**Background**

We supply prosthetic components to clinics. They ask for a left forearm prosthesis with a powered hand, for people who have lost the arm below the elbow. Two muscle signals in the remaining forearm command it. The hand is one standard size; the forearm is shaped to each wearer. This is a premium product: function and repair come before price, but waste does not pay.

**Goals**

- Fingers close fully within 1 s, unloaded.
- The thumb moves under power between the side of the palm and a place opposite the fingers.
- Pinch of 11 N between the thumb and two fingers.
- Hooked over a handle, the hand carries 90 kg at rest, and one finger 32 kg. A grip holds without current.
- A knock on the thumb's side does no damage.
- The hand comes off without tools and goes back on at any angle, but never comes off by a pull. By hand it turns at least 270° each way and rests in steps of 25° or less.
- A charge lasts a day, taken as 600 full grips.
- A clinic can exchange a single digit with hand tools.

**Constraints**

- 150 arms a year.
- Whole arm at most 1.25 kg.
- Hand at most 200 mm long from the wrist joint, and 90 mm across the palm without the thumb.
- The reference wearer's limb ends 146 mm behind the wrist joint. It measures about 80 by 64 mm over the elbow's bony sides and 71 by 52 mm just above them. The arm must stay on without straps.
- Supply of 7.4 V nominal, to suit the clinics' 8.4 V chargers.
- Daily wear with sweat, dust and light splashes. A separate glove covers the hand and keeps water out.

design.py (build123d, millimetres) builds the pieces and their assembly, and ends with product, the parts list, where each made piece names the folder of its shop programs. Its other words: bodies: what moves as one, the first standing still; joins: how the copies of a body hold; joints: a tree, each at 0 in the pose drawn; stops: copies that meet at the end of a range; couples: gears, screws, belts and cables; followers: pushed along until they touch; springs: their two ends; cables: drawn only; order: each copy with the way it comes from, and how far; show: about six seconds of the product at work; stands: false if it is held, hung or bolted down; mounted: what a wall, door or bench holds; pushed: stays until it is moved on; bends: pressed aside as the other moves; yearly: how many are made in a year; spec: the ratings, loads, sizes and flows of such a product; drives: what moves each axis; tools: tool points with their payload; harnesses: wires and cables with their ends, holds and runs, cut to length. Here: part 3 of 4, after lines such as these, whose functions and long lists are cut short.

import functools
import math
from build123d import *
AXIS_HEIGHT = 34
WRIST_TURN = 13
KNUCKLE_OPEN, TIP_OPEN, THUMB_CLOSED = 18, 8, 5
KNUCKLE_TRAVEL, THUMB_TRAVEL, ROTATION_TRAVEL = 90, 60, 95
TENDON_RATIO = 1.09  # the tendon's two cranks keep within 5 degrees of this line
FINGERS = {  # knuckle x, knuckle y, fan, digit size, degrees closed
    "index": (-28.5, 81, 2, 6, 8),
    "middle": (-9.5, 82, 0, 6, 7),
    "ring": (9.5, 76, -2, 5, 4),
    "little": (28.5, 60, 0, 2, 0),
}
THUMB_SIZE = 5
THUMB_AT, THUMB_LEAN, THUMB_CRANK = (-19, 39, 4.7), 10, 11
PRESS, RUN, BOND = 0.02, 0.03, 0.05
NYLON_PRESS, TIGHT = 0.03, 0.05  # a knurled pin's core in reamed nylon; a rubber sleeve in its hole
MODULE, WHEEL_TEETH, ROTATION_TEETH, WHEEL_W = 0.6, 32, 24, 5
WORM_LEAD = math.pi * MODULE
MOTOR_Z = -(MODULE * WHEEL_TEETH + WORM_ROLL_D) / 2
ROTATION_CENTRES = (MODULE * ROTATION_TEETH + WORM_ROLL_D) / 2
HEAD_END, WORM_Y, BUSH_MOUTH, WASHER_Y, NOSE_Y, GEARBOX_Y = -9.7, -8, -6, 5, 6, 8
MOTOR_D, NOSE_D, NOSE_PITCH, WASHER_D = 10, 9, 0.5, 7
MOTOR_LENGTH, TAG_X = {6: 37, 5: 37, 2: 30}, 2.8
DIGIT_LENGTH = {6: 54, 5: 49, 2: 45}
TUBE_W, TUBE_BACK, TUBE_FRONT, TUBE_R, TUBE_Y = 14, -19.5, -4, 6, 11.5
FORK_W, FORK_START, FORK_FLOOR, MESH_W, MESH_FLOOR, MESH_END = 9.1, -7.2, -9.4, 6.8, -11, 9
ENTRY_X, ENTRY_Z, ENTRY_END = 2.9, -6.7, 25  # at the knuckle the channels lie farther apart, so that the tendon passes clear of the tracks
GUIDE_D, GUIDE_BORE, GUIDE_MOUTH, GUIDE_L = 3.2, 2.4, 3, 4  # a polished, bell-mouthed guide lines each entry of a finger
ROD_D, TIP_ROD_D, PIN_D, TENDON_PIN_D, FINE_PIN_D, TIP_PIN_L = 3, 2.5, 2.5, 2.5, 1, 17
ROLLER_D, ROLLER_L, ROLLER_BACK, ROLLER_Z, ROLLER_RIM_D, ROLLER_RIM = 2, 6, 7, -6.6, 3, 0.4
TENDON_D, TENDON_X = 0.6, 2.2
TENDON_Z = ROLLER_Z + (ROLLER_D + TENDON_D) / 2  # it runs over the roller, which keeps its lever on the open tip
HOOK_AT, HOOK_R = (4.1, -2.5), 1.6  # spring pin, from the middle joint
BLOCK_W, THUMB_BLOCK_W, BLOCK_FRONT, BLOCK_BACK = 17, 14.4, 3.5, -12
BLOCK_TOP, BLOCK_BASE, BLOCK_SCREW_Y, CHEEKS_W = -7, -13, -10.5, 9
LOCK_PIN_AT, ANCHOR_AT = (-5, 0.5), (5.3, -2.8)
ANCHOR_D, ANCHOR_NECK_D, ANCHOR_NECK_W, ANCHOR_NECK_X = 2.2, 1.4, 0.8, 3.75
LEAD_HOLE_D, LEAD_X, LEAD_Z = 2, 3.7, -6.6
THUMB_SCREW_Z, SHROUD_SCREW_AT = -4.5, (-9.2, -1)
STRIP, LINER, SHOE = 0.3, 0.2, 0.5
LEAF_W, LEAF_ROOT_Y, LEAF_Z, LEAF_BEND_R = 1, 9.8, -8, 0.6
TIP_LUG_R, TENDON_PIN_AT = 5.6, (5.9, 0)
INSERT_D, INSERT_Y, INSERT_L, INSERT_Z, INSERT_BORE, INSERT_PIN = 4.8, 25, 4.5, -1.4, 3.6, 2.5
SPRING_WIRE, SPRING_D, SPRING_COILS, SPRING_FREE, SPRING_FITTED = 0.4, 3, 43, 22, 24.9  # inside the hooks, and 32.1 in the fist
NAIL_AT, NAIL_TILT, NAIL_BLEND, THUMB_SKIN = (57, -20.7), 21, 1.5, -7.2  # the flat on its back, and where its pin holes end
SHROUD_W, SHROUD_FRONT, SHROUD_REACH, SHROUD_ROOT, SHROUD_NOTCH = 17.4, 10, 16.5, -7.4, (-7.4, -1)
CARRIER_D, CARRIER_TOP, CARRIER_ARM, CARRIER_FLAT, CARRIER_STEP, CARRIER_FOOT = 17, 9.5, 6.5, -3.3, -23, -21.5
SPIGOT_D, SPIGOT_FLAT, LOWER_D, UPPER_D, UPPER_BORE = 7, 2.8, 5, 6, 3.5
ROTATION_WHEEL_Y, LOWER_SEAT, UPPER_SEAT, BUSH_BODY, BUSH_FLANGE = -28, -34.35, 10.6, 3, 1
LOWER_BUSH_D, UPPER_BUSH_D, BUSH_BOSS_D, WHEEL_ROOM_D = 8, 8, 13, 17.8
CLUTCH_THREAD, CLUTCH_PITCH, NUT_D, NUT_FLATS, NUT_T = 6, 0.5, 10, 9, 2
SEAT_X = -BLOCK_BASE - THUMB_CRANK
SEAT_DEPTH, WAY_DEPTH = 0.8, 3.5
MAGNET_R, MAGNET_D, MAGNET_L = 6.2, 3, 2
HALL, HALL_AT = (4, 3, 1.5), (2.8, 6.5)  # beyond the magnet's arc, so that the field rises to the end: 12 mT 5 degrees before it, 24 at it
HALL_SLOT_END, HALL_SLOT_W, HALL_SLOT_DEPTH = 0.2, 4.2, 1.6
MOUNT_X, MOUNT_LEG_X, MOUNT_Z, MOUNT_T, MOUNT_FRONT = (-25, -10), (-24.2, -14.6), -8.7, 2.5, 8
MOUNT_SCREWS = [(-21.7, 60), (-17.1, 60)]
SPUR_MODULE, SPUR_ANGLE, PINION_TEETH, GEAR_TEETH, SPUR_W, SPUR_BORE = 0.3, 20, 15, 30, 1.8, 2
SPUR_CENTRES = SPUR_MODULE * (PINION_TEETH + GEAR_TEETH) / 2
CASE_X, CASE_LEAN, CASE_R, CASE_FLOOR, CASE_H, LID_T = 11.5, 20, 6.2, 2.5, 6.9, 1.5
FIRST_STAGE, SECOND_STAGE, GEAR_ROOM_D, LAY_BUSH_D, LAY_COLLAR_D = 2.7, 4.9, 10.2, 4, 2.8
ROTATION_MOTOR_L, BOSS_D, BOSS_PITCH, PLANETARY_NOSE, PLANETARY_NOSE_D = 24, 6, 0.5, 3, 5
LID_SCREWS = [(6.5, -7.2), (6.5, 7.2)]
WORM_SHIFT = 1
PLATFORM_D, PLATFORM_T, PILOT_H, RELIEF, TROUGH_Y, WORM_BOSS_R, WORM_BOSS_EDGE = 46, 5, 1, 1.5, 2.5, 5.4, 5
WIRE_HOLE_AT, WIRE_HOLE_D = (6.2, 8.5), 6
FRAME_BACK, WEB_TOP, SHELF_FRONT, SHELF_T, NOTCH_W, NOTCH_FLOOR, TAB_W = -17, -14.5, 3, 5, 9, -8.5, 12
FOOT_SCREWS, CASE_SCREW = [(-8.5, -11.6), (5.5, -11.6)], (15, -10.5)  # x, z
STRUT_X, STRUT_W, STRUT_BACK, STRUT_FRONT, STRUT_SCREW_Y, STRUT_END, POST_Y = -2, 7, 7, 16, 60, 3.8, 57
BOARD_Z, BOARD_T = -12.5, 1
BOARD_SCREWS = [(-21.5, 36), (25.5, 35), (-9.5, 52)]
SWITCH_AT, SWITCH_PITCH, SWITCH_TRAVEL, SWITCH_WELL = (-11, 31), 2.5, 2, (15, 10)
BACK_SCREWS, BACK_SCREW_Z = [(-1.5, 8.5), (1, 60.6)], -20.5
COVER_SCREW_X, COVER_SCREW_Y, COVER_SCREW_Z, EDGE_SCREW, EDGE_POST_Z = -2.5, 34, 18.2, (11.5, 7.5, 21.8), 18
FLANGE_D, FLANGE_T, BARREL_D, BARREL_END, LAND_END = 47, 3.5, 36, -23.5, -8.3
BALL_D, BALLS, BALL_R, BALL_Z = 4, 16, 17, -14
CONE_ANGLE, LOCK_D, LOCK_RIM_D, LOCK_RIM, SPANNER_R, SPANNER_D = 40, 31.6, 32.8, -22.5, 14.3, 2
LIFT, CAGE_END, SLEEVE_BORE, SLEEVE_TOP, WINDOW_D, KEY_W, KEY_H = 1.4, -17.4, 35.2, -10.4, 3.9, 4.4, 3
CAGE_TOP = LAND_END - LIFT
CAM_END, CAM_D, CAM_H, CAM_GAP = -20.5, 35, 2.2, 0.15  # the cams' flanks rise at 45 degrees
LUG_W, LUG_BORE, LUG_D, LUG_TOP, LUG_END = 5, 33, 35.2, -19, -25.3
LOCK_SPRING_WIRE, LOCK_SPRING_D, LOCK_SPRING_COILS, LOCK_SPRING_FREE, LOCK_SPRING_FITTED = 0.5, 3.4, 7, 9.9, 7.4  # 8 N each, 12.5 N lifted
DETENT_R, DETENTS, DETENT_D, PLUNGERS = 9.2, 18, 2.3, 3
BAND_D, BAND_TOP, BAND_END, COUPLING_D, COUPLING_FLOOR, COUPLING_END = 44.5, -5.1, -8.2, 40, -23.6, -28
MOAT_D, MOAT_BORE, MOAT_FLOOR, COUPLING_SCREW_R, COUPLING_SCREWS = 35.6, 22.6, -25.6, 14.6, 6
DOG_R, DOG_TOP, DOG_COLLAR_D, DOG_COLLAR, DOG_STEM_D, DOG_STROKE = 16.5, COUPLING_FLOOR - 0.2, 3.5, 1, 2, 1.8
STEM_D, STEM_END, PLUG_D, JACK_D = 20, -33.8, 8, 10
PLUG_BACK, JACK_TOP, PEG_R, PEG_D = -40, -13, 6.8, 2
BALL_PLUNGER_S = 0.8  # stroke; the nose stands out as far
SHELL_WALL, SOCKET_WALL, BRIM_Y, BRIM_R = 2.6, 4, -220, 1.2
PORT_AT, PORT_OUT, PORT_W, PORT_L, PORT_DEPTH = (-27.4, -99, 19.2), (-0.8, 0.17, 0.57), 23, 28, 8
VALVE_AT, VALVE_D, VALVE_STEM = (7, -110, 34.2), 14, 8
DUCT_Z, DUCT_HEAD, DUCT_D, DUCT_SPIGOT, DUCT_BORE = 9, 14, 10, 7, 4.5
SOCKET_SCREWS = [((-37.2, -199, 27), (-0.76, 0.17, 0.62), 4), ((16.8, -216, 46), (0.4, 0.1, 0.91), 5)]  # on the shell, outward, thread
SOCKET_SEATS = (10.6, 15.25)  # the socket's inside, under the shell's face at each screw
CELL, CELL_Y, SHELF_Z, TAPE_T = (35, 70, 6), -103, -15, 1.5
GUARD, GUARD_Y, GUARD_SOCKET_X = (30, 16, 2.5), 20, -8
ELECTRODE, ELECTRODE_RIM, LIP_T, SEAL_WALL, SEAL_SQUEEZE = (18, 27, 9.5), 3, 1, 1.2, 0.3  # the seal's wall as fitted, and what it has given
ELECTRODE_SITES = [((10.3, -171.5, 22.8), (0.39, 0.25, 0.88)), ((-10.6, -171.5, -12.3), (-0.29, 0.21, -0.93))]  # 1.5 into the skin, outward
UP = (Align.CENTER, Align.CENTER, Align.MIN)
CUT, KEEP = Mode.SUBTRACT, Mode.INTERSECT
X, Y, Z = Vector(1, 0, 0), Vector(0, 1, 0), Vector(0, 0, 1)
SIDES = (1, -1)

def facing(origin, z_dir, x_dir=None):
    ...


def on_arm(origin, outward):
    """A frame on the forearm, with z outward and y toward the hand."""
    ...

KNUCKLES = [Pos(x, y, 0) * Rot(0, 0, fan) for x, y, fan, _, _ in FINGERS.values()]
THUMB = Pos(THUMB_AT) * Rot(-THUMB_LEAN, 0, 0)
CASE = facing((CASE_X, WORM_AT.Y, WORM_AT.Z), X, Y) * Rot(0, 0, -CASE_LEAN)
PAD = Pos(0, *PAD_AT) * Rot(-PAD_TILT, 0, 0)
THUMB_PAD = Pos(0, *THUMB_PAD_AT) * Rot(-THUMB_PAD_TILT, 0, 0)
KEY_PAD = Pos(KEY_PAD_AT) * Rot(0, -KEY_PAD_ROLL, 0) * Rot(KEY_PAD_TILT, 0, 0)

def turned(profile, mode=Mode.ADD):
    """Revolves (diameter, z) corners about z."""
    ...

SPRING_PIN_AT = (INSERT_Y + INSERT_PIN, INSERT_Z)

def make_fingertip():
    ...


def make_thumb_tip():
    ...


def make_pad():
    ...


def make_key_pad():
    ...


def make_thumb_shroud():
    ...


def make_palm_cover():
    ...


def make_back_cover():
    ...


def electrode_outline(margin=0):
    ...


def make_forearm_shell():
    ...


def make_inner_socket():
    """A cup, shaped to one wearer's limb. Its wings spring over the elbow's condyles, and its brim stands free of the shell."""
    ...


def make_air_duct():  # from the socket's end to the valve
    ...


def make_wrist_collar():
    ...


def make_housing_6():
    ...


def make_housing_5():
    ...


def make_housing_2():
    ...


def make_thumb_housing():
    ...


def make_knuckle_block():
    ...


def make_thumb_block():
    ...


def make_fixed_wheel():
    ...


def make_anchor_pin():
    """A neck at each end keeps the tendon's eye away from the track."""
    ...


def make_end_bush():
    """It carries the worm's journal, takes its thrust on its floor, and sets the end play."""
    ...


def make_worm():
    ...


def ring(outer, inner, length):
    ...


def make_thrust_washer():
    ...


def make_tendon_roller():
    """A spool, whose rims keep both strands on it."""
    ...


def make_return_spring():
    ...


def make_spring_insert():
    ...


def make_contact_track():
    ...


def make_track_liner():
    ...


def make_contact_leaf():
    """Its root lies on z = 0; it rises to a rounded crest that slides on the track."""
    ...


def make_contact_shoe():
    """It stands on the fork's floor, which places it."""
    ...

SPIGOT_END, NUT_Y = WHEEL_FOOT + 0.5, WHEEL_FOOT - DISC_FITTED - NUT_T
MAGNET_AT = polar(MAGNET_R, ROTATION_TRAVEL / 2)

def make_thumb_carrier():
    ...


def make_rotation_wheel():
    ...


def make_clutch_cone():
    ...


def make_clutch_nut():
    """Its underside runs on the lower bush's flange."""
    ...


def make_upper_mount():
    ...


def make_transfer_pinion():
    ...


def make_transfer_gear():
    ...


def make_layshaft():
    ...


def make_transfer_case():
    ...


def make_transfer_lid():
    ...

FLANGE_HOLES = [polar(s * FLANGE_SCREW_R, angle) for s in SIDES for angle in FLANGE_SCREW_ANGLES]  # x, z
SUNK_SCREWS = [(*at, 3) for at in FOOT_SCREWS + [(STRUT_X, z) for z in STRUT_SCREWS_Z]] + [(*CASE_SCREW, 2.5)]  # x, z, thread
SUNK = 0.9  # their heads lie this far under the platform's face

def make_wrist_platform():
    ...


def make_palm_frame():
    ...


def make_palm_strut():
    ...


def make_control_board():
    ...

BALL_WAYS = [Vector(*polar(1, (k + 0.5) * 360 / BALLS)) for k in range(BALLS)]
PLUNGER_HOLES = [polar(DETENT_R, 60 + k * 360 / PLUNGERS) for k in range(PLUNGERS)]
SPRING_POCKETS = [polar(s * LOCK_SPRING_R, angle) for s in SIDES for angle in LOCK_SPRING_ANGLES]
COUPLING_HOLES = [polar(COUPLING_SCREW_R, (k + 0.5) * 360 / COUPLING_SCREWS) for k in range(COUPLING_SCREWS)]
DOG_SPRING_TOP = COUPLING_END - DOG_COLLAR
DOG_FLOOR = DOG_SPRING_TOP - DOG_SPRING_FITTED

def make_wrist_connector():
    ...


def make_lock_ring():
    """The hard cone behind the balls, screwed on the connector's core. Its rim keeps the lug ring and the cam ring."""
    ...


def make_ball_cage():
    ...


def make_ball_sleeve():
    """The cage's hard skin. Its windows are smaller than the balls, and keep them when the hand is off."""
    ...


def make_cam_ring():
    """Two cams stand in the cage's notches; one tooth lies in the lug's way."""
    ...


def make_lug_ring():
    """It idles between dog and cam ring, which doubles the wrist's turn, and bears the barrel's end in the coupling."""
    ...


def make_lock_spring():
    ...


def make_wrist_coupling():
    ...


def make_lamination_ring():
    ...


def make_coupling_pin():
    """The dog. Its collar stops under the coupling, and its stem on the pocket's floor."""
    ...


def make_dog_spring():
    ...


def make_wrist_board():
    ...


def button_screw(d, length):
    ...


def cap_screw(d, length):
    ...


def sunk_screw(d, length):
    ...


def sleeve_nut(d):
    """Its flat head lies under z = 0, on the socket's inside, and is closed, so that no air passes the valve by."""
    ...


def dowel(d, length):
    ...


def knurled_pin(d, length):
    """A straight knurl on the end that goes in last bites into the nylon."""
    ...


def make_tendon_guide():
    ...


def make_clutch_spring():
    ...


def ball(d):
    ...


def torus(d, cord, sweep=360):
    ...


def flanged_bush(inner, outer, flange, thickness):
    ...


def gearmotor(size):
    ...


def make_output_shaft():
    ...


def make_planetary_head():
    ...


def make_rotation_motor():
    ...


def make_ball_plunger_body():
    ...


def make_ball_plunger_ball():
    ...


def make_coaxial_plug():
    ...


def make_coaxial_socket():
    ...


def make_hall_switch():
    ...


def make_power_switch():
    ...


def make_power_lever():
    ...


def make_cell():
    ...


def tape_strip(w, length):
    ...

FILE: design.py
def make_battery_guard():
    with BuildPart() as guard:
        Box(*GUARD, align=UP)
        with Locations((GUARD_SOCKET_X, -GUARD[1] / 2, GUARD[2] + 2)):  # socket for an XT30 plug
            Box(12, 10, 7, align=(Align.CENTER, Align.MIN, Align.CENTER))
            Box(10.6, 6.2, 5.6, align=(Align.CENTER, Align.MIN, Align.CENTER), mode=CUT)
    return guard.part


def make_electrode():
    """It goes in from inside the socket. Its rim is larger than the window, so the limb only presses it tighter on its seal."""
    with BuildPart() as electrode:
        extrude(electrode_outline(), amount=ELECTRODE[2] - 1)
        fillet(electrode.edges().group_by(Axis.Z)[-1], 1)
        extrude(electrode_outline(ELECTRODE_RIM), amount=LIP_T)
        with Locations((0, 0, -0.5)), GridLocations(1, 9, 1, 3):  # three contacts, ground in the middle
            Box(12, 4.5, 1)
    return electrode.part


def make_electrode_seal():
    """A soft frame on the electrode, with a lip on each side of the socket's wall."""
    with BuildPart() as seal:
        extrude(Pos(0, 0, LIP_T) * electrode_outline(SEAL_WALL + SEAL_SQUEEZE), amount=SOCKET_WALL + 2 * LIP_T)
        for z in (LIP_T, 2 * LIP_T + SOCKET_WALL):
            extrude(Pos(0, 0, z) * electrode_outline(ELECTRODE_RIM), amount=LIP_T)
        extrude(electrode_outline(), amount=ELECTRODE[2], mode=CUT)
    return seal.part


def make_charge_port():
    with BuildPart() as port:
        with BuildSketch(Plane.XY.offset(-2.8)):
            Ellipse(PORT_W / 2, PORT_L / 2)
        extrude(amount=2.2)
        fillet(port.edges().group_by(Axis.Z)[-1], 1)
        with BuildSketch(Plane.XY.offset(-1)):  # a raised rim round the button
            Ellipse(PORT_W / 2 - 2.2, PORT_L / 2 - 1.6)
        extrude(amount=1.8)
        fillet(port.edges().group_by(Axis.Z)[-1], 0.9)
        with BuildSketch(Plane.XY.offset(-2.8)):
            Ellipse(PORT_W / 2 - 2.5, PORT_L / 2 - 2.5)
        extrude(amount=2.8 - PORT_DEPTH)
        with BuildSketch(Plane.XY.offset(-3)):
            Ellipse(PORT_W / 2 - 4.4, PORT_L / 2 - 3.9)
        extrude(amount=5, mode=CUT)
        with BuildSketch(Plane.XY.offset(-3)):  # holds the button's rim
            Ellipse(PORT_W / 2 - 3.5, PORT_L / 2 - 3.2)
        extrude(amount=-0.8, mode=CUT)
    return port.part


def make_port_button():
    with BuildPart() as button:
        with BuildSketch(Plane.XY.offset(-3)):
            Ellipse(PORT_W / 2 - 4.5, PORT_L / 2 - 4)
        extrude(amount=2.2)
        fillet(button.edges().group_by(Axis.Z)[-1], 0.8)
        with BuildSketch(Plane.XY.offset(-3)):
            Ellipse(PORT_W / 2 - 3.6, PORT_L / 2 - 3.3)
        extrude(amount=-0.8)
    return button.part


def make_air_valve():
    foot = DUCT_Z + 1.5 - VALVE_AT[2]
    with BuildPart() as valve:
        turned([(2.5, foot), (VALVE_STEM - 1, foot), (VALVE_STEM, foot + 1), (VALVE_STEM, -1.5), (VALVE_D, -1.5), (VALVE_D, 1.4), (VALVE_D - 2, 2), (7.6, 2), (7.6, 0.8),
                (5.6, 0.8), (5.6, 2.2), (2.5, 2.2)])
        with BuildSketch():  # hexagon head, 13 across flats
            RegularPolygon(6.5, 6, major_radius=False, rotation=10)
        extrude(amount=30, both=True, mode=KEEP)
    return valve.part


# ---- Places in the product

ARM = Pos(0, 0, AXIS_HEIGHT)
HAND = ARM * Rot(0, WRIST_TURN, 0)
WRIST = HAND * Rot(-90, 0, 0)
WRIST_BOARD = WRIST * facing((0, 0, PLUG_BACK), -Z, X)
CARRIER = HAND * THUMB
TRANSFER = HAND * CASE
DIGITS = [*FINGERS, "thumb"]
SIZES = [size for *_, size, _ in FINGERS.values()] + [THUMB_SIZE]
CLOSED = [closed for *_, closed in FINGERS.values()]
ANGLES = [KNUCKLE_OPEN + closed for closed in (*CLOSED, THUMB_CLOSED)]
BLOCKS = [HAND * knuckle for knuckle in KNUCKLES] + [CARRIER * facing((-THUMB_CRANK, 0, 0), Y, -Z)]
LINKS = [block * Rot(angle, 0, 0) for block, angle in zip(BLOCKS, ANGLES)]
JOINTS = [link * Pos(0, DIGIT_LENGTH[size], MOTOR_Z) for link, size in zip(LINKS, SIZES)]

TIPS = [joint * Rot(TIP_OPEN + TENDON_RATIO * closed, 0, 0) for joint, closed in zip(JOINTS, CLOSED)]
MOTORS = [link * facing((0, 0, MOTOR_Z), Y, X) for link in LINKS] + [CARRIER * facing((WORM_SHIFT, ROTATION_WHEEL_Y, -ROTATION_CENTRES), X, -Y)]
WORM_TURNS = [WHEEL_TEETH * angle for angle in ANGLES] + [360 * WORM_SHIFT / WORM_LEAD]
WORMS = [motor * Rot(0, 0, turn - 90) for motor, turn in zip(MOTORS, WORM_TURNS)]
ROLLER_AT = (-ROLLER_BACK, ROLLER_Z - MOTOR_Z)
HALLS = [CARRIER * facing((HALL_AT[0], UPPER_SEAT + HALL_SLOT_DEPTH, s * HALL_AT[1]), -Y, -Z) for s in SIDES]
DOG_AXIS = WRIST * Pos(-DOG_R, 0, 0)
SWITCH = HAND * facing((*SWITCH_AT, BOARD_Z), -Z, X)
CELLS = [ARM * Pos(0, CELL_Y, SHELF_Z + TAPE_T + k * (CELL[2] + TAPE_T)) for k in range(2)]
BATTERY_GUARD = CELLS[1] * Pos(0, GUARD_Y, CELL[2] + TAPE_T)
ELECTRODES = [ARM * on_arm(*site) for site in ELECTRODE_SITES]
PORT = ARM * on_arm(PORT_AT, PORT_OUT)
FASTENERS = [ARM * on_arm(place, out) * Pos(0, 0, -0.6) for place, out, _ in SOCKET_SCREWS]
SLEEVES = [ARM * on_arm(place, out) * Pos(0, 0, -seat) for (place, out, _), seat in zip(SOCKET_SCREWS, SOCKET_SEATS)]


def at(frame, x=0, y=0, z=0):
    return [round(v, 4) for v in (frame * Pos(x, y, z)).position]


def way(frame, direction):
    return [round(v, 6) for v in (frame * Pos(direction)).position - frame.position]


def across(frame, spot=(0, 0), length=0):
    """Lays a piece's z along the frame's x through (y, z), centred if its length is given."""
    return frame * facing((-length / 2, *spot), X, Y)


def spring_place(joint, tip):
    start, end = Vector(at(joint, 0, *HOOK_AT)), Vector(at(tip, 0, *SPRING_PIN_AT))
    return facing((start + end) / 2, end - start, Vector(way(joint, X)).cross(end - start)) * Pos(0, 0, -SPRING_FITTED / 2)


def leaf_place(link, side, lift):
    return link * facing((side * (FORK_W / 2 - lift), LEAF_ROOT_Y, LEAF_Z), X * -side, -Y)


if __name__ == "__main__":
    block, wheel, worm, washer, shaft = make_knuckle_block(), make_fixed_wheel(), make_worm(), make_thrust_washer(), make_output_shaft()
    housing_6, fingertip, pad, insert, anchor, bush = make_housing_6(), make_fingertip(), make_pad(), make_spring_insert(), make_anchor_pin(), make_end_bush()
    track, liner, leaf, shoe = make_contact_track(), make_track_liner(), make_contact_leaf(), make_contact_shoe()
    roller, spring, pinion, gear, motor = make_tendon_roller(), make_return_spring(), make_transfer_pinion(), make_transfer_gear(), gearmotor(6)
    assembly = Compound(children=[
        ARM * make_forearm_shell(),  # Forearm shell-1
        ARM * make_inner_socket(),  # Inner socket-1
        FASTENERS[0] * button_screw(4, 8),  # Socket screw-1
        FASTENERS[1] * button_screw(5, 10),  # Nylon screw-1
        SLEEVES[0] * sleeve_nut(4),  # Small sleeve nut-1
        SLEEVES[1] * sleeve_nut(5),  # Large sleeve nut-1
        PORT * make_charge_port(),  # Charge port-1
        PORT * make_port_button(),  # Port button-1
        ARM * Pos(VALVE_AT) * make_air_valve(),  # Air valve-1
        ARM * facing((*VALVE_AT[:2], DUCT_Z), -Y, X) * make_air_duct(),  # Air duct-1
        *[place * make_cell() for place in CELLS],  # Cell
        *[place * Pos(0, 0, -TAPE_T) * tape_strip(25, 50) for place in CELLS],  # Cell tape
        BATTERY_GUARD * Pos(0, 0, -TAPE_T) * tape_strip(CELL[0] - 3, GUARD[1] + 4),  # Guard pad-1
        BATTERY_GUARD * make_battery_guard(),  # Battery guard-1
        *[place * make_electrode() for place in ELECTRODES],  # Electrode
        *[place * make_electrode_seal() for place in ELECTRODES],  # Electrode seal
        WRIST * make_wrist_collar(),  # Wrist collar-1
        WRIST * make_lamination_ring(),  # Lamination ring-1
        WRIST * make_wrist_coupling(),  # Wrist coupling-1
        DOG_AXIS * make_coupling_pin(),  # Coupling pin-1
        DOG_AXIS * Pos(0, 0, DOG_FLOOR) * make_dog_spring(),  # Dog spring-1
        *[WRIST * Pos(*spot, MOAT_FLOOR) * sunk_screw(2.5, 8) for spot in COUPLING_HOLES],  # Coupling screw
        WRIST * make_coaxial_plug(),  # Coaxial plug-1
        WRIST_BOARD * make_wrist_board(),  # Wrist board-1
        WRIST * Pos(0, 0, COUPLING_FLOOR - 1.6) * torus(PLUG_D, 0.8, 330),  # Plug ring-1
        WRIST * make_wrist_connector(),  # Wrist connector-1
        WRIST * make_ball_sleeve(),  # Ball sleeve-1
        WRIST * make_coaxial_socket(),  # Coaxial socket-1
        WRIST * make_lock_ring(),  # Lock ring-1
        WRIST * make_ball_cage(),  # Ball cage-1
        WRIST * make_cam_ring(),  # Cam ring-1
        WRIST * make_lug_ring(),  # Lug ring-1
        *[WRIST * Pos(*spot, CAGE_TOP) * make_lock_spring() for spot in SPRING_POCKETS],  # Lock spring
        *[WRIST * Pos(out * BALL_R + Z * BALL_Z) * ball(BALL_D) for out in BALL_WAYS],  # Lock ball
        *[WRIST * facing((*spot, BARREL_END), -Z) * make_ball_plunger_body() for spot in PLUNGER_HOLES],  # Detent plunger
        *[WRIST * facing((*spot, BARREL_END), -Z) * make_ball_plunger_ball() for spot in PLUNGER_HOLES],  # Detent ball
        *[HAND * facing((x, -FLANGE_T, z), -Y) * button_screw(2.5, 8) for x, z in FLANGE_HOLES],  # Flange screw
        HAND * make_wrist_platform(),  # Wrist platform-1
        HAND * make_palm_frame(),  # Palm frame-1
        HAND * Pos(STRUT_X, 0, 0) * make_palm_strut(),  # Palm strut-1
        *[HAND * facing((x, SUNK, z), -Y) * sunk_screw(d, 10) for x, z, d in SUNK_SCREWS[:4]],  # Platform screw
        HAND * facing((CASE_SCREW[0], SUNK, CASE_SCREW[1]), -Y) * sunk_screw(2.5, 8),  # Case screw-1
        HAND * Pos(STRUT_X, STRUT_SCREW_Y, SHELF_FRONT + STRUT_END) * button_screw(3, 10),  # Strut screw-1
        HAND * Pos(0, 0, BOARD_Z) * make_control_board(),  # Control board-1
        *[HAND * Pos(x, y, BOARD_Z + BOARD_T) * cap_screw(2, 5) for x, y in BOARD_SCREWS],  # Board screw
        SWITCH * make_power_switch(),  # Power switch-1
        SWITCH * make_power_lever(),  # Power lever-1
        HAND * make_palm_cover(),  # Palm cover-1
        HAND * make_back_cover(),  # Back cover-1
        HAND * Pos(COVER_SCREW_X, COVER_SCREW_Y, COVER_SCREW_Z) * button_screw(3, 8),  # Cover screw-1
        HAND * Pos(EDGE_SCREW) * cap_screw(2, 8),  # Edge screw-1
        *[HAND * facing((x, y, BACK_SCREW_Z), -Z) * button_screw(2.5, 8) for x, y in BACK_SCREWS],  # Back screw
        CARRIER * make_thumb_carrier(),  # Thumb carrier-1
        CARRIER * facing((0, ROTATION_WHEEL_Y, 0), Y, -Z) * make_rotation_wheel(),  # Rotation wheel-1
        CARRIER * facing((0, 0, 0), Y, -Z) * make_clutch_cone(),  # Clutch cone-1
        CARRIER * facing((0, NUT_Y + NUT_T, 0), Y) * make_clutch_spring(),  # Clutch spring-1
        CARRIER * facing((0, NUT_Y, 0), Y) * make_clutch_nut(),  # Clutch nut-1
        CARRIER * facing((MAGNET_AT[0], CARRIER_TOP, MAGNET_AT[1]), -Y) * dowel(MAGNET_D, MAGNET_L),  # Magnet-1
        CARRIER * facing((0, LOWER_SEAT, 0), Y) * flanged_bush(LOWER_D, LOWER_BUSH_D + 2 * PRESS, 11, BUSH_FLANGE),  # Lower bush-1
        CARRIER * facing((0, UPPER_SEAT, 0), -Y) * flanged_bush(UPPER_D, UPPER_BUSH_D + 2 * PRESS, 12, BUSH_FLANGE),  # Upper bush-1
        HAND * make_upper_mount(),  # Upper mount-1
        *[HAND * Pos(x, y, MOUNT_Z + MOUNT_T) * cap_screw(2, 8) for x, y in MOUNT_SCREWS],  # Mount screw
        *[place * make_hall_switch() for place in HALLS],  # End switch
        TRANSFER * make_transfer_case(),  # Transfer case-1
        TRANSFER * Pos(SPUR_CENTRES, 0, 0) * ring(LAY_BUSH_D + PRESS, SPUR_BORE, CASE_FLOOR),  # Layshaft bush-1
        TRANSFER * Pos(0, 0, CASE_H) * make_transfer_lid(),  # Transfer lid-1
        *[TRANSFER * Pos(*spot, CASE_H + LID_T) * cap_screw(1.6, 5) for spot in LID_SCREWS],  # Lid screw
        TRANSFER * Pos(2 * SPUR_CENTRES, 0, 0) * make_rotation_motor(),  # Rotation motor-1
        TRANSFER * Pos(2 * SPUR_CENTRES, 0, -3) * dowel(SPUR_BORE + PRESS, 7.7),  # Motor shaft-1
        MOTORS[5] * make_planetary_head(),  # Planetary head-1
        TRANSFER * Pos(0, 0, -18.3) * dowel(SPUR_BORE + PRESS, 25),  # Planetary input-1
        WORMS[5] * shaft,  # Planetary output-1
        TRANSFER * Pos(SPUR_CENTRES, 0, 0) * make_layshaft(),  # Layshaft-1
        TRANSFER * Pos(2 * SPUR_CENTRES, 0, FIRST_STAGE) * pinion,  # Transfer pinion-1
        TRANSFER * Pos(SPUR_CENTRES, 0, SECOND_STAGE) * pinion,  # Transfer pinion-2
        TRANSFER * Pos(SPUR_CENTRES, 0, FIRST_STAGE) * gear,  # Transfer gear-1
        TRANSFER * Pos(0, 0, SECOND_STAGE) * gear,  # Transfer gear-2
        *[place * block for place in BLOCKS[:4]],  # Knuckle block
        *[place * Pos(0, BLOCK_SCREW_Y, BLOCK_FRONT) * button_screw(3, 20) for place in BLOCKS[:4]],  # Finger screw
        BLOCKS[4] * make_thumb_block(),  # Thumb block-1
        CARRIER * facing((CARRIER_D / 2 - 2, THUMB_SCREW_Z, 0), X) * button_screw(3, 10),  # Thumb screw-1
        BLOCKS[4] * make_thumb_shroud(),  # Thumb shroud-1
        BLOCKS[4] * facing((SHROUD_W / 2 + 0.2, *SHROUD_SCREW_AT), X) * sunk_screw(2, 6),  # Shroud screw-1
        *[place * facing((s * LEAD_X, BLOCK_BASE, LEAD_Z), Y) * ring(LEAD_HOLE_D + TIGHT, 1.4, 6) for place in BLOCKS for s in SIDES],  # Lead grommet
        CARRIER * facing((0, CARRIER_ARM + 0.1, 0), Y) * ring(UPPER_BORE + TIGHT, 2.7, 7),  # Thumb grommet-1
        HAND * facing((WIRE_HOLE_AT[0], -PILOT_H, WIRE_HOLE_AT[1]), Y) * ring(WIRE_HOLE_D + TIGHT, 5, 6),  # Wrist grommet-1
        *[across(place) * wheel for place in BLOCKS],  # Fixed wheel
        *[across(place, (0, 0), TUBE_W) * dowel(ROD_D, TUBE_W) for place in BLOCKS],  # Knuckle rod
        *[across(place, LOCK_PIN_AT, TUBE_W) * dowel(PIN_D, TUBE_W) for place in BLOCKS],  # Wheel pin
        *[across(place, ANCHOR_AT, CHEEKS_W) * anchor for place in BLOCKS[:4]],  # Anchor pin
        *[across(place, (0, 0), LINER - s * (WHEEL_W + LINER)) * liner for place in BLOCKS for s in SIDES],  # Track liner
        *[across(place, (0, 0), STRIP - s * (WHEEL_W + 2 * LINER + STRIP)) * track for place in BLOCKS for s in SIDES],  # Contact track
        *[place * housing_6 for place, size in zip(LINKS, SIZES) if size == 6],  # Long housing
        LINKS[2] * make_housing_5(),  # Medium housing-1
        LINKS[3] * make_housing_2(),  # Short housing-1
        LINKS[4] * make_thumb_housing(),  # Thumb housing-1
        *[place * facing((s * ENTRY_X, TUBE_Y, ENTRY_Z), Y) * make_tendon_guide() for place in LINKS[:4] for s in SIDES],  # Tendon guide
        *[leaf_place(place, s, 0) * shoe for place in LINKS for s in SIDES],  # Contact shoe
        *[leaf_place(place, s, SHOE) * leaf for place in LINKS for s in SIDES],  # Contact leaf
        *[place * motor for place, size in zip(MOTORS, SIZES) if size > 2],  # Gearmotor
        *[place * shaft for place, size in zip(WORMS, SIZES) if size > 2],  # Gearmotor shaft
        MOTORS[3] * gearmotor(2),  # Small gearmotor-1
        WORMS[3] * shaft,  # Small gearmotor shaft-1
        *[place * worm for place in WORMS],  # Worm
        *[place * Pos(0, 0, WASHER_Y) * washer for place in MOTORS],  # Thrust washer
        *[place * bush for place in MOTORS],  # End bush
        *[across(place, ROLLER_AT, ROLLER_L) * roller for place in JOINTS[:4]],  # Tendon roller
        *[across(place, ROLLER_AT, 10) * dowel(FINE_PIN_D, 10) for place in JOINTS[:4]],  # Roller pin
        *[across(place, HOOK_AT, 12) * dowel(FINE_PIN_D, 12) for place in JOINTS[:4]],  # Hook pin
        *[across(place, (0, 0), TIP_PIN_L) * knurled_pin(TIP_ROD_D, TIP_PIN_L) for place in TIPS],  # Tip rod
        *[place * fingertip for place in TIPS],  # Fingertip
        TIPS[0] * PAD * pad,  # Conductive pad-1
        *[place * PAD * pad for place in TIPS[1:]],  # Pad
        LINKS[4] * THUMB_PAD * pad,  # Pad-4
        LINKS[4] * KEY_PAD * make_key_pad(),  # Key pad-1
        *[across(place, TENDON_PIN_AT, TIP_PIN_L) * knurled_pin(TENDON_PIN_D, TIP_PIN_L) for place in TIPS],  # Tendon pin
        *[place * facing((0, INSERT_Y, INSERT_Z), Y, X) * insert for place in TIPS],  # Spring insert
        *[across(place, SPRING_PIN_AT, 10) * dowel(FINE_PIN_D, 10) for place in TIPS],  # Insert pin
        *[spring_place(joint, tip) * spring for joint, tip in zip(JOINTS, TIPS)],  # Return spring
        LINKS[4] * make_thumb_tip(),  # Thumb tip-1
        across(JOINTS[4], (0, 0), -2 * THUMB_SKIN) * knurled_pin(TIP_ROD_D, 15),  # Thumb tip rod-1
        across(JOINTS[4], HOOK_AT, 14) * dowel(FINE_PIN_D, 14),  # Thumb tip pin-1
    ])


# ---- Product

ALLOY, BRONZE, BLACK, ANODISED = "aluminium 7075-T6", "phosphor bronze", "#2b2f32 plastic", "#26262b anodised"


def made(folder, material, finish, **more):
    return {"folder": folder, "material": material, "finish": finish, **more}


def unit(name, material, finish, grams, **more):
    return {"bought": name, "material": material, "finish": finish, "grams": grams, **more}


def standard(name, finish="stainless steel"):
    return {"bought": name, "finish": finish}


def high_tensile(name, finish="blackened steel"):
    return {"bought": name, "material": "alloy steel, class 12.9", "finish": finish}


def hardened_dowel(d, length):
    return unit(f"hardened dowel pin {d} m6 x {length}, stainless, ISO 8734", HARD, "stainless steel", round(0.0061 * d * d * length, 2))


def thread(d, pitch, start, end, male=True):
    return [{"male": male, "d": d, "pitch": pitch, "from": start, "to": end}]


def put(copies, frame=None, direction=Z, travel=20, **more):
    copies = [copies] if isinstance(copies, str) else list(copies)
    return {"put": copies, **({"from": way(frame, direction), "travel": travel} if frame else {}), **more}


def several(piece, count):
    return [f"{piece}-{n + 1}" for n in range(count)]


def hinge(name, on, moves, frame, axis, travel=None, **more):
    return {"name": name, "type": "hinge", "on": on, "moves": moves, "at": at(frame), "axis": way(frame, axis), **({"range": list(travel)} if travel else {}), **more}


def slide(name, on, frame, axis, travel):
    return {"name": name, "type": "slide", "on": on, "moves": name, "at": at(frame), "axis": way(frame, axis), "range": [0, travel]}


MOTOR_AMPS, SMALL_AMPS, LIMIT_AMPS, SMALL_LIMIT = 0.47, 0.24, 1, 0.51  # rated, and where the drivers limit them
SUPPLY_AMPS = round(5 * MOTOR_AMPS + SMALL_AMPS, 1)
KNUCKLE_TORQUE = 0.97  # N m an ampere: 3.5 mN m x 33 x 32, of which gearbox (0.8) and worm with its bearings (0.33) leave this
HARD = "hardened stainless steel 420"
GEARHEAD = "3.5 mN m/A, 20000 rpm, planetary gearbox 33:1 with sleeve bearing, nose M9 x 0.5, D shaft 3, key slots"
GEARMOTOR = f"coreless DC gear motor 10 x 37, 7.4 V {MOTOR_AMPS} A, {GEARHEAD}"
SMALL_GEARMOTOR = f"coreless DC gear motor 10 x 30, 7.4 V {SMALL_AMPS} A, {GEARHEAD}"
ROTATION_MOTOR = f"coreless DC motor 10 x 24, 7.4 V {MOTOR_AMPS} A, 4.3 mN m/A, 16000 rpm, boss M6 x 0.5, knurled shaft 2"
PLANETARY = "planetary gearbox 10 mm, 16:1, with sleeve bearing, knurled input shaft 2, boss M6 x 0.5"
PLUNGER = "ball plunger M4 x 9, slot, steel, 8.5 to 14 N"
SLIDE_SWITCH = "slide switch SPDT, 8.5 x 3.7, 2 mm travel, lever 8"
CHARGE_PORT = "magnetic charge port with power button and level lights, 8.4 V, switches 8 A"
SEALED_ELECTRODE = "myoelectric suction socket electrode 27 x 18 x 9.5, with sealing frame, 4.8 to 8.4 V, 1 mA"
NOSE = thread(NOSE_D, NOSE_PITCH, [0, 0, NOSE_Y], [0, 0, GEARBOX_Y])
CHAMBER = thread(NOSE_D, NOSE_PITCH, [0, HEAD_END, MOTOR_Z], [0, GEARBOX_Y, MOTOR_Z], False)

HOUSINGS = ["Long housing-1", "Long housing-2", "Medium housing-1", "Short housing-1", "Thumb housing-1"]
GEARMOTORS = ["Gearmotor-1", "Gearmotor-2", "Gearmotor-3", "Small gearmotor-1", "Gearmotor-4"]
SHAFTS = [name.replace("-", " shaft-") for name in GEARMOTORS]
BASES = [*several("Knuckle block", 4), "Thumb block-1"]
SLEEVE_NUTS = ["Small sleeve nut-1", "Large sleeve nut-1"]
PADS = ["Conductive pad-1", *several("Pad", 4)]
CLUTCH = ["Clutch cone-1", "Rotation wheel-1", "Clutch spring-1", "Clutch nut-1"]
DIGIT_JOINTS = [f"{finger} knuckle" for finger in FINGERS] + ["thumb flexion"]
AMPS = [MOTOR_AMPS if size > 2 else SMALL_AMPS for size in SIZES]
LOCK_BALLS, LOCK_SPRINGS, FLANGE_SCREWS = several("Lock ball", BALLS), several("Lock spring", len(SPRING_POCKETS)), several("Flange screw", len(FLANGE_HOLES))
LUG_HALF = math.degrees(math.asin(LUG_W / LUG_BORE))
LUG_TRAVEL = round(180 - 2 * LUG_HALF, 1)
WRIST_TRAVEL = round(LUG_TRAVEL + 180 - LUG_HALF - math.degrees(PIN_D / 2 / DOG_R), 1)
CAM_TRAVEL = round(math.degrees(2 * (LIFT + CAM_GAP) / CAM_D), 1)
RETREAT = LIFT * math.tan(math.radians(CONE_ANGLE))

bodies = {
    "forearm": ["Forearm shell-1"],
    "palm": ["Wrist connector-1", "Lock ring-1", "Coaxial socket-1", *LOCK_SPRINGS, *several("Detent plunger", PLUNGERS), *FLANGE_SCREWS,
             "Wrist platform-1", "Palm frame-1", "Palm strut-1", *several("Platform screw", 4), "Case screw-1", "Strut screw-1", "Control board-1",
             *several("Board screw", 3), "Power switch-1", "Palm cover-1", "Back cover-1", "Cover screw-1", "Edge screw-1", *several("Back screw", 2), "Lower bush-1",
             "Upper bush-1", "Upper mount-1", *several("Mount screw", 2), *several("End switch", 2), "Transfer case-1", "Transfer lid-1", *several("Lid screw", 2),
             "Layshaft bush-1", "Rotation motor-1", "Planetary head-1", "Thrust washer-6", "End bush-6", *several("Finger screw", 4), "Wrist grommet-1"],
    "dog": ["Coupling pin-1"],
    "lug ring": ["Lug ring-1"],
    "cam ring": ["Cam ring-1"],
    "ball cage": ["Ball cage-1", "Ball sleeve-1"],
    **{f"ball {n + 1}": [copy] for n, copy in enumerate(LOCK_BALLS)},
    "power lever": ["Power lever-1"],
    "thumb carrier": ["Thumb carrier-1", *CLUTCH, "Magnet-1", "Thumb screw-1", "Thumb shroud-1", "Shroud screw-1", "Thumb grommet-1"],
    "rotation worm": ["Worm-6", "Planetary output-1"],
    "planetary input": ["Planetary input-1", "Transfer gear-2"],
    "layshaft": ["Layshaft-1", "Transfer gear-1", "Transfer pinion-2"],
    "rotation rotor": ["Motor shaft-1", "Transfer pinion-1"],
    **{f"detent {n + 1}": [f"Detent ball-{n + 1}"] for n in range(PLUNGERS)},
}
joints = [
    hinge("wrist", "forearm", "palm", WRIST * Pos(0, 0, BALL_Z), Z, (-WRIST_TRAVEL, WRIST_TRAVEL), holds_by=["Detent ball-1", "Wrist coupling-1"]),
    hinge("lug ring", "palm", "lug ring", WRIST * Pos(0, 0, LOCK_RIM + 1), Z, (-LUG_TRAVEL, LUG_TRAVEL)),
    hinge("wrist release", "palm", "cam ring", WRIST * Pos(0, 0, LUG_TOP), Z, (-CAM_TRAVEL, CAM_TRAVEL)),
    slide("dog", "forearm", DOG_AXIS * Pos(0, 0, COUPLING_END), -Z, DOG_STROKE),
    slide("ball cage", "palm", WRIST * Pos(0, 0, BALL_Z), Z, LIFT),
    *[slide(f"ball {n + 1}", "ball cage", WRIST * Pos(out * BALL_R + Z * BALL_Z), -out, round(RETREAT, 2)) for n, out in enumerate(BALL_WAYS)],
    *[slide(f"detent {n + 1}", "palm", WRIST * Pos(*spot, BARREL_END), Z, BALL_PLUNGER_S) for n, spot in enumerate(PLUNGER_HOLES)],
    {"name": "power", "type": "slide", "on": "palm", "moves": "power lever", "at": at(SWITCH, 0, 0, 1.75), "axis": way(SWITCH, X), "range": [0, SWITCH_TRAVEL]},
    hinge("thumb rotation", "palm", "thumb carrier", CARRIER, Y, (0, ROTATION_TRAVEL)),
    hinge("rotation worm", "palm", "rotation worm", MOTORS[5], Z),
    *[hinge(name, "palm", name, TRANSFER * Pos(k * SPUR_CENTRES, 0, 0), Z) for k, name in enumerate(("planetary input", "layshaft", "rotation rotor"))],
]
couples = [
    {"follows": "rotation worm", "drive": "thumb rotation", "ratio": ROTATION_TEETH, "between": ["Worm-6", "Rotation wheel-1"]},
    {"follows": "planetary input", "drive": "rotation worm", "ratio": 16, "between": ["Planetary input-1", "Planetary output-1"], "unit": True},
    {"follows": "layshaft", "drive": "planetary input", "ratio": -GEAR_TEETH / PINION_TEETH, "between": ["Transfer pinion-2", "Transfer gear-2"]},
    {"follows": "rotation rotor", "drive": "layshaft", "ratio": -GEAR_TEETH / PINION_TEETH, "between": ["Transfer pinion-1", "Transfer gear-1"]},
]
drives = [{"joint": "thumb rotation", "by": ["Rotation motor-1", "Motor shaft-1"], "rated": 0.7, "peak": 1.5, "speed": 60, "brake": False}]
# All metal screws take thread locker. Port and valve are bedded in silicone, which seals and peels off.
# Tracks, leaves and their laminate backings are bonded in a jig, with an epoxy that bears the soldering of their leads.
joins = [
    ["Lamination ring-1", "Forearm shell-1", "glue"], ["Wrist collar-1", "Lamination ring-1", "press"],
    ["Inner socket-1", "Forearm shell-1", "snap"],  # the cup spreads the shell's wings as it goes in, and they close behind it
    ["Wrist board-1", "Coaxial plug-1", "solder"], ["Plug ring-1", "Coaxial plug-1", "snap"], ["Coaxial socket-1", "Wrist connector-1", "glue"],
    ["Charge port-1", "Forearm shell-1", "glue"], ["Air valve-1", "Forearm shell-1", "glue"], ["Cell tape-1", "Forearm shell-1", "glue"],
    ["Cell-1", "Cell tape-1", "glue"], ["Cell tape-2", "Cell-1", "glue"], ["Cell-2", "Cell tape-2", "glue"],
    ["Guard pad-1", "Cell-2", "glue"], ["Battery guard-1", "Guard pad-1", "glue"],
    *[[copy, "Inner socket-1", "press"] for copy in (*SLEEVE_NUTS, "Air duct-1")], *[[seal, "Inner socket-1", "snap"] for seal in several("Electrode seal", 2)],
    ["Ball sleeve-1", "Ball cage-1", "glue"], ["Lower bush-1", "Wrist platform-1", "press"], ["Upper bush-1", "Upper mount-1", "press"],
    *[[switch, "Upper mount-1", "glue"] for switch in several("End switch", 2)], ["Magnet-1", "Thumb carrier-1", "glue"], ["Power switch-1", "Control board-1", "solder"],
    ["Transfer pinion-1", "Motor shaft-1", "press"], ["Transfer pinion-2", "Layshaft-1", "press"], ["Transfer gear-1", "Layshaft-1", "press"],
    ["Transfer gear-2", "Planetary input-1", "press"], ["Layshaft bush-1", "Transfer case-1", "press"],
    ["Wrist grommet-1", "Wrist platform-1", "press"], ["Thumb grommet-1", "Thumb carrier-1", "press"],
    *[[worm, shaft, "glue"] for worm, shaft in zip(several("Worm", 6), [*SHAFTS, "Planetary output-1"])],  # the flat drives; retaining compound takes up its play
    ["Clutch cone-1", "Thumb carrier-1", "glue"],  # likewise
    *[[motor, housing, "glue"] for motor, housing in zip(GEARMOTORS, HOUSINGS)],  # thread locker, since the torque reverses
    ["Planetary head-1", "Transfer case-1", "glue"], ["Rotation motor-1", "Transfer case-1", "glue"], ["Lock ring-1", "Wrist connector-1", "glue"],
    ["Clutch nut-1", "Thumb carrier-1", "glue"], *[[bush, housing, "glue"] for bush, housing in zip(several("End bush", 6), [*HOUSINGS, "Wrist platform-1"])],
]
springs = [{"copy": copy, "from": ["palm", at(WRIST, *spot, CAGE_TOP + LOCK_SPRING_FITTED)], "to": ["ball cage", at(WRIST, *spot, CAGE_TOP)]}
           for copy, spot in zip(LOCK_SPRINGS, SPRING_POCKETS)]
springs.append({"copy": "Dog spring-1", "from": ["forearm", at(DOG_AXIS, z=DOG_FLOOR)], "to": ["dog", at(DOG_AXIS, z=DOG_SPRING_TOP)]})
tendons, bends, digit_groups = [], [], []

for k, digit in enumerate(DIGITS):
    n, housing, link, joint = k + 1, HOUSINGS[k], LINKS[k], DIGIT_JOINTS[k]
    parent = "palm" if digit in FINGERS else "thumb carrier"
    liners, tracks, shoes, leaves, grommets, guides = ([f"{piece}-{2 * n - 1}", f"{piece}-{2 * n}"]
                                                       for piece in ("Track liner", "Contact track", "Contact shoe", "Contact leaf", "Lead grommet", "Tendon guide"))
    bodies[parent] += [BASES[k], f"Fixed wheel-{n}", f"Knuckle rod-{n}", f"Wheel pin-{n}", *liners, *tracks, *grommets]
    bodies[digit] = [housing, GEARMOTORS[k], f"Thrust washer-{n}", f"End bush-{n}", *shoes, *leaves]
    bodies[f"{digit} worm"] = [f"Worm-{n}", SHAFTS[k]]
    travel = (-CLOSED[k], KNUCKLE_TRAVEL - CLOSED[k]) if digit in FINGERS else (-THUMB_CLOSED, THUMB_TRAVEL - THUMB_CLOSED)
    joints += [hinge(joint, parent, digit, link, X, travel), hinge(f"{digit} worm", digit, f"{digit} worm", MOTORS[k], Z)]
    couples.append({"follows": f"{digit} worm", "drive": joint, "ratio": WHEEL_TEETH, "between": [f"Worm-{n}", f"Fixed wheel-{n}"]})
    rated, peak = (round(KNUCKLE_TORQUE * amps, 2) for amps in (AMPS[k], LIMIT_AMPS if SIZES[k] > 2 else SMALL_LIMIT))
    drives.append({"joint": joint, "by": [GEARMOTORS[k], SHAFTS[k]], "rated": rated, "peak": peak, "speed": 112, "brake": False})  # the speed without load; the worm holds
    joins += [[f"Knuckle rod-{n}", f"Fixed wheel-{n}", "press"], [f"Wheel pin-{n}", f"Fixed wheel-{n}", "press"], *[[grommet, BASES[k], "press"] for grommet in grommets]]
    for liner, track, shoe, leaf in zip(liners, tracks, shoes, leaves):
        joins += [[liner, f"Fixed wheel-{n}", "glue"], [track, liner, "glue"], [shoe, housing, "glue"], [leaf, shoe, "glue"]]
        bends.append([leaf, track])
    wheel_steps = [put(f"Fixed wheel-{n}"), *[put(copy, link, X * s, 5) for pair in (liners, tracks) for copy, s in zip(pair, SIDES)]]
    steps = [put(housing), put(shoes, link, Z, 15), put(leaves, link, Z, 15), put(f"@{digit} motor", link, Y, 75),
             put(f"End bush-{n}", link, -Y, 10), put(f"@{digit} block", link, Z, 30), put(f"Knuckle rod-{n}", link, X)]
    if digit in FINGERS:
        tip, body = TIPS[k], f"{digit} tip"
        bodies["palm"].append(f"Anchor pin-{n}")
        bodies[digit] += [f"Tendon roller-{n}", f"Roller pin-{n}", f"Hook pin-{n}", *guides]
        bodies[body] = [f"Fingertip-{n}", PADS[k], f"Tip rod-{n}", f"Tendon pin-{n}", f"Spring insert-{n}", f"Insert pin-{n}", f"Return spring-{n}"]
        joints.append(hinge(f"{digit} middle joint", digit, body, tip, X, [round(TENDON_RATIO * end, 2) for end in travel]))
        couples.append({"follows": f"{digit} middle joint", "drive": joint, "ratio": TENDON_RATIO, "cable": True})
        joins += [[f"Anchor pin-{n}", f"Fixed wheel-{n}", "glue"], [f"Roller pin-{n}", housing, "glue"], [f"Hook pin-{n}", housing, "glue"], [PADS[k], f"Fingertip-{n}", "glue"],
                  *[[f"{pin}-{n}", f"Fingertip-{n}", how] for pin, how in (("Tip rod", "press"), ("Tendon pin", "press"), ("Insert pin", "glue"))],
                  *[[guide, housing, "glue"] for guide in guides]]
        springs.append({"copy": f"Return spring-{n}", "from": [digit, at(JOINTS[k], 0, *HOOK_AT)], "to": [body, at(tip, 0, *SPRING_PIN_AT)]})
        for s in SIDES:  # braided polyethylene, with a spliced eye on each pin; it is cut and spliced on a gauge, and stretched before it is fitted
            ahead = way(link, Y)
            tendons.append({"d": TENDON_D, "finish": "white plastic", "through": [
                ["palm", at(BLOCKS[k], s * ANCHOR_NECK_X, *ANCHOR_AT), way(link, Vector(0, 1, -0.1))],
                [digit, at(link, s * (ENTRY_X + 0.2), TUBE_Y + GUIDE_L / 2, ENTRY_Z + 0.85), ahead],
                [digit, at(JOINTS[k], s * TENDON_X, -ROLLER_BACK, TENDON_Z - MOTOR_Z), ahead], [body, at(tip, s * TENDON_X, *TENDON_PIN_AT), way(tip, Vector(0, 1, -0.5))]]})
        wheel_steps.append(put(f"Anchor pin-{n}", link, X, 10))
        digit_groups.append({"group": body, "steps": [put(f"Fingertip-{n}"), put(PADS[k], tip * PAD, Z, 5), put(f"Spring insert-{n}", tip, -Y, 30),
                                                      put(f"Return spring-{n}", spring_place(JOINTS[k], tip), -Z, 30), put(f"Insert pin-{n}", tip, X)]})
        steps += [put(f"Tendon roller-{n}", link, Z, 10), put(f"Roller pin-{n}", link, X), put(f"@{body}", tip, Y), put([f"Tip rod-{n}", f"Tendon pin-{n}"], link, X)]
        steps.insert(-2, put(f"Hook pin-{n}", link, X))
        steps.insert(1, put(guides, link, -Y, 30))
    else:
        bodies[digit] += ["Thumb tip-1", PADS[k], "Key pad-1", "Thumb tip rod-1", "Thumb tip pin-1"]
        joins += [["Thumb tip rod-1", "Thumb tip-1", "press"], *[[copy, "Thumb tip-1", "glue"] for copy in (PADS[k], "Key pad-1", "Thumb tip pin-1")]]
        steps += [put("Thumb shroud-1", path=[way(BLOCKS[k], Y * 20), way(link, Y * 75)]), put("Shroud screw-1", link, X, 10),
                  put("Thumb tip-1", link, Y), put(["Thumb tip rod-1", "Thumb tip pin-1"], link, X), put(PADS[k], link * THUMB_PAD, Z, 5), put("Key pad-1", link * KEY_PAD, Z, 5)]
    digit_groups += [
        {"group": f"{digit} wheel", "steps": wheel_steps},
        {"group": f"{digit} block", "steps": [put(BASES[k]), put(grommets, BLOCKS[k], -Y, 10), put(f"@{digit} wheel", BLOCKS[k], -Z, 20), put(f"Wheel pin-{n}", link, X)]},
        {"group": f"{digit} motor", "steps": [put([GEARMOTORS[k], SHAFTS[k]]), put(f"Thrust washer-{n}", link, -Y), put(f"Worm-{n}", link, -Y)]},
        {"group": digit, "steps": steps},
    ]

order = [  # each tendon is threaded before its block goes in, and its eyes are slipped over the anchor pin and the tendon pin
    *digit_groups,
    {"group": "layshaft", "steps": [put("Layshaft-1"), put("Transfer gear-1", TRANSFER, -Z, 8), put("Transfer pinion-2", TRANSFER, Z, 8)]},
    {"group": "rotation drive", "steps": [
        put("Transfer case-1"), put("Layshaft bush-1", TRANSFER, -Z, 6),
        put(["Planetary head-1", "Planetary input-1", "Planetary output-1"], TRANSFER, -Z), put(["Rotation motor-1", "Motor shaft-1"], TRANSFER, -Z),
        put("Transfer pinion-1", TRANSFER), put("@layshaft", TRANSFER), put("Transfer gear-2", TRANSFER), put("Transfer lid-1", TRANSFER), put(several("Lid screw", 2), TRANSFER)]},
    {"group": "upper mount", "steps": [put("Upper mount-1"), put("Upper bush-1", CARRIER, -Y, 8), put(several("End switch", 2), CARRIER, X)]},
    {"group": "carrier", "steps": [
        put("Thumb carrier-1"), put(["Magnet-1", "Thumb grommet-1"], CARRIER, Y, 10), *[put(copy, CARRIER, -Y) for copy in CLUTCH], put("@thumb", CARRIER, -X),
        put("Thumb screw-1", CARRIER, X), put("@upper mount", CARRIER, Y, 10)]},
    {"group": "board", "steps": [put("Control board-1"), put(["Power switch-1", "Power lever-1"], HAND, -Z, 8)]},
    {"group": "frame", "steps": [put("Palm frame-1"), put("@board", HAND, Z, 30), put(several("Board screw", 3), HAND, Z, 25)]},
    {"group": "lock ring", "steps": [put("Lock ring-1"), put("Lug ring-1", WRIST), put("Cam ring-1", WRIST)]},
    {"group": "cage", "steps": [
        put("Ball cage-1"), put("Ball sleeve-1", WRIST, -Z),  # the balls centre its windows while the bond cures, and grease keeps them in
        *[put(copy, path=[way(WRIST, out * -7), way(WRIST, Z * 15)]) for copy, out in zip(LOCK_BALLS, BALL_WAYS)]]},
    {"group": "connector", "steps": [
        put("Wrist connector-1"), *[put([f"Detent plunger-{n + 1}", f"Detent ball-{n + 1}"], WRIST, Z, 30) for n in range(PLUNGERS)], put("Coaxial socket-1", WRIST, Z, 30),
        put(LOCK_SPRINGS, WRIST, -Z, 25), put("@cage", WRIST, -Z), put("@lock ring", WRIST, -Z)]},
    {"group": "coupling", "steps": [put("Wrist coupling-1"), put("Coaxial plug-1", WRIST, -Z, 25), put("Plug ring-1", WRIST, Z, 25), put("Wrist board-1", WRIST, -Z, 10)]},
    {"group": "wrist ring", "steps": [put("Lamination ring-1"), put("Wrist collar-1", WRIST, -Z, 35)]},
    {"group": "socket", "steps": [
        put("Inner socket-1"), put("Air duct-1", ARM, Y, 10),
        *[put([f"Electrode-{n}", f"Electrode seal-{n}"], path=[way(place, Z * -14), way(ARM, Y * -160)]) for n, place in enumerate(ELECTRODES, 1)]]},
    {"group": "battery", "steps": [put("Cell tape-1"), *[put(copy, ARM) for copy in ("Cell-1", "Cell tape-2", "Cell-2", "Guard pad-1", "Battery guard-1")]]},
    {"group": "forearm", "steps": [  # the leads are drawn out at the wrist and plugged there; for service it all comes apart the other way round
        put("Forearm shell-1"), put("@wrist ring", ARM, Y, 25), put("@battery", ARM, -Y, 270), put(["Charge port-1", "Port button-1"], PORT),
        put("@socket", ARM, -Y, 225), *[put(nut, place, -Z, 16) for nut, place in zip(SLEEVE_NUTS, SLEEVES)],
        put("Socket screw-1", FASTENERS[0]), put("Nylon screw-1", FASTENERS[1]), put("Air valve-1", ARM, Z, 30),
        put("Dog spring-1", WRIST, Z, 30), put("Coupling pin-1", WRIST, Z, 30), put("@coupling", WRIST, Z, 45), put(several("Coupling screw", COUPLING_SCREWS), WRIST, Z, 35)]},
    put("Wrist platform-1"), put("Wrist grommet-1", HAND, Y), put("Lower bush-1", CARRIER, Y), put("@rotation drive", HAND, X, 55), put("Case screw-1", HAND, -Y),
    *[put(copy, HAND, -X, 25) for copy in ("Thrust washer-6", "Worm-6", "End bush-6")], put("@carrier", CARRIER, Y, 30),
    put("@frame", HAND, -Z, 35), put(several("Platform screw", 2), HAND, -Y), put(several("Mount screw", 2), HAND, Z, 30),
    *[put(f"@{finger}", place, Y, 30) for finger, place in zip(FINGERS, BLOCKS)][::-1], put(several("Finger screw", 4), HAND, Z, 30),
    put("Palm strut-1", HAND), *[put(copy, HAND, -Y) for copy in several("Platform screw", 4)[2:]], put("Strut screw-1", HAND, Z, 30),  # once the plugs under it are in
    put("@connector", HAND, -Y), put(FLANGE_SCREWS, HAND, -Y, 35),
    put("Back cover-1", HAND, -Z, 35), put(several("Back screw", 2), HAND, -Z), put("Palm cover-1", CARRIER, Z, 45), put(["Cover screw-1", "Edge screw-1"], HAND),
    put("@forearm", ARM, -Y, 30, aside={**{copy: way(WRIST, Z * LIFT) for copy in bodies["ball cage"]},
                                        **{copy: way(WRIST, Z * LIFT - out * RETREAT) for copy, out in zip(LOCK_BALLS, BALL_WAYS)}}),
]


def end(copy, by, frame, spot, out, **more):
    return {"on": copy, "by": by, "at": at(frame, *spot), "out": way(frame, out), **more}


def on_board(ref, board="Control board-1", **more):
    return {"board": board, "ref": ref, **more}


def spots(frame, *points):
    return [at(frame, *point) for point in points]


def poles(motor):
    return ("A", 1, f"AWG32 {LEAD_COLOURS[motor]} PTFE"), ("B", -1, "AWG32 black PTFE")


def hold(frame, spot, along, **more):
    return {"at": at(frame, *spot), "along": way(frame, along), **more}


LEAD_COLOURS = {"index": "red", "middle": "orange", "ring": "yellow", "little": "green", "thumb": "blue", "rotation": "violet"}
PALM_WAYS = {  # in the hand's frame: where a finger's two leads meet, their heading there, and their way on to the socket
    "index": ((-24.5, 59.5, -1.5), (1, -0.3, 0), [(-12, 59, -1.5), (-5.5, 55, -0.8)]),
    "middle": ((-7.5, 58.5, -3.5), (0.6, -0.7, 0.3), [(-2, 56, -2), (3, 54, -0.8)]),
    "ring": ((9.5, 55, -2.5), (0, -1, 0.4), [(8.5, 50, -0.5)]),
    "little": ((25, 39.5, -2), (-0.8, -0.2, 0.5), [(18, 40, 0.5), (11, 40.3, 0)]),
}
LEAD_LENGTHS = {"index": (45, 19, 21, 30), "middle": (45, 19, 21, 21), "ring": (45, 18, 19, 16), "little": (34, 21, 17, 25), "thumb": (45, 20, 20, 54)}  # motor, A, B, to the board
harnesses = []
for k, digit in enumerate(DIGITS):
    n, link, block, rear, net = k + 1, LINKS[k], BLOCKS[k], GEARBOX_Y + MOTOR_LENGTH[SIZES[k]], digit.upper()
    in_digit, *from_tracks, to_board = LEAD_LENGTHS[digit]
    turn = [(2.2, 1, -8.6), (2.1, -2, -8.1)] if digit in FINGERS else [(2.3, 0.6, -9), (2.3, -2.5, -7.3)]  # round the motor's end; in a finger, under the roller
    for (pole, s, wire), leaf in zip(poles(digit), (2 * n - 1, 2 * n)):
        harnesses.append({
            "name": f"{digit} motor lead {pole}", "after": f"@{digit} motor",
            "ends": {"motor": end(GEARMOTORS[k], "solder", link, (s * (TAG_X - 0.3), rear + 1.1, MOTOR_Z + 0.15), Z),
                     "leaf": end(f"Contact leaf-{leaf}", "solder", link, (s * (FORK_W / 2 - SHOE - 2 * STRIP), LEAF_ROOT_Y - 1.3, LEAF_Z + 0.3), Vector(0, 1, 0.15))},
            "runs": [["motor", in_digit, *spots(link, *[(s * x, rear + y, z) for x, y, z in turn], (s * 3.2, TUBE_Y + GUIDE_L / 2, -7.2)), "leaf"]],
            "wires": [[f"{net}_{pole}", "motor.1", "leaf.1", wire, AMPS[k]]]})
    if digit in FINGERS:
        fork, heading, onward = PALM_WAYS[digit]
        fork, onward, behind = hold(HAND, fork, heading), spots(HAND, *onward), (3, BLOCK_BASE - 3, LEAD_Z + 1)
    else:
        fork, behind = hold(CARRIER, (SEAT_X + WAY_DEPTH - 0.8, 2, 0), Y), (3.5, BLOCK_BASE - 1.8, LEAD_Z + 3)
        onward = spots(CARRIER, (2.5, 5, 0), (0, 8, 0), (0, 14, 0), (4, 18, 1.5), (10, 17, 1)) + spots(HAND, (-7, 47, 1), (-4, 42, 0))
    harnesses.append({
        "name": f"{digit} supply", "after": f"Wheel pin-{n}",
        "ends": {"board": on_board(f"J{n + 1}", keyed="by the colour of its first lead", after="Finger screw-4", fitted_in_place=True),
                 **{pole: end(f"Contact track-{2 * n - (s > 0)}", "solder", block, (s * (WHEEL_W / 2 + LINER + STRIP + 0.35), -4.6, LEAD_Z), -Y) for pole, s, _ in poles(digit)}},
        "holds": {"fork": fork},
        "runs": [*[[pole, length, *spots(block, (s * LEAD_X, BLOCK_SCREW_Y, LEAD_Z), (s * behind[0], *behind[1:])), "fork"] for (pole, s, _), length in zip(poles(digit), from_tracks)],
                 ["fork", to_board, *onward, "board"]],
        "wires": [[f"{net}_{pole}", f"board.{pin}", f"{pole}.1", wire, AMPS[k]] for pin, (pole, _, wire) in enumerate(poles(digit), 1)]})

harnesses += [
    {"name": "rotation motor", "after": "Finger screw-4",
     "ends": {"motor": end("Rotation motor-1", "lead", TRANSFER, (2 * SPUR_CENTRES, 0, -ROTATION_MOTOR_L), -Z, pitch=1),
              "board": on_board("J7", keyed="by the colour of its first lead")},
     "runs": [["motor", 32, *spots(HAND, (-17, 24, -6.5), (-14, 29, -7), (-8, 31, -5), (-4.5, 33, -1)), "board"]],
     "wires": [[f"ROTATION_{pole}", f"board.{pin}", f"motor.{pin}", wire, MOTOR_AMPS] for pin, (pole, _, wire) in enumerate(poles("rotation"), 1)]},
    {"name": "end switches", "after": "Finger screw-4",
     "ends": {"board": on_board("J8"), **{f"hall{n + 1}": end(f"End switch-{n + 1}", "lead", place, (0, HALL[1] / 2, HALL[2] / 2), Y, row=way(place, X), pitch=0.8) for n, place in enumerate(HALLS)}},
     "runs": [["hall1", 25, *spots(HAND, (-8.5, 51.5, 8.8), (-4, 49, 4)), "board"], ["hall2", 21, *spots(HAND, (-8.5, 49.5, -3.6), (-5, 48, 0)), "board"]],
     "wires": [[name, f"board.{3 * n + pin}", f"hall{n + 1}.{pin}", f"AWG32 {colour} PTFE", 0.005] for n, signal in enumerate(("END_SIDE", "END_OPPOSED"))
               for pin, (name, colour) in enumerate((("+3V3", "red"), ("GND", "black"), (signal, "yellow")), 1)]},
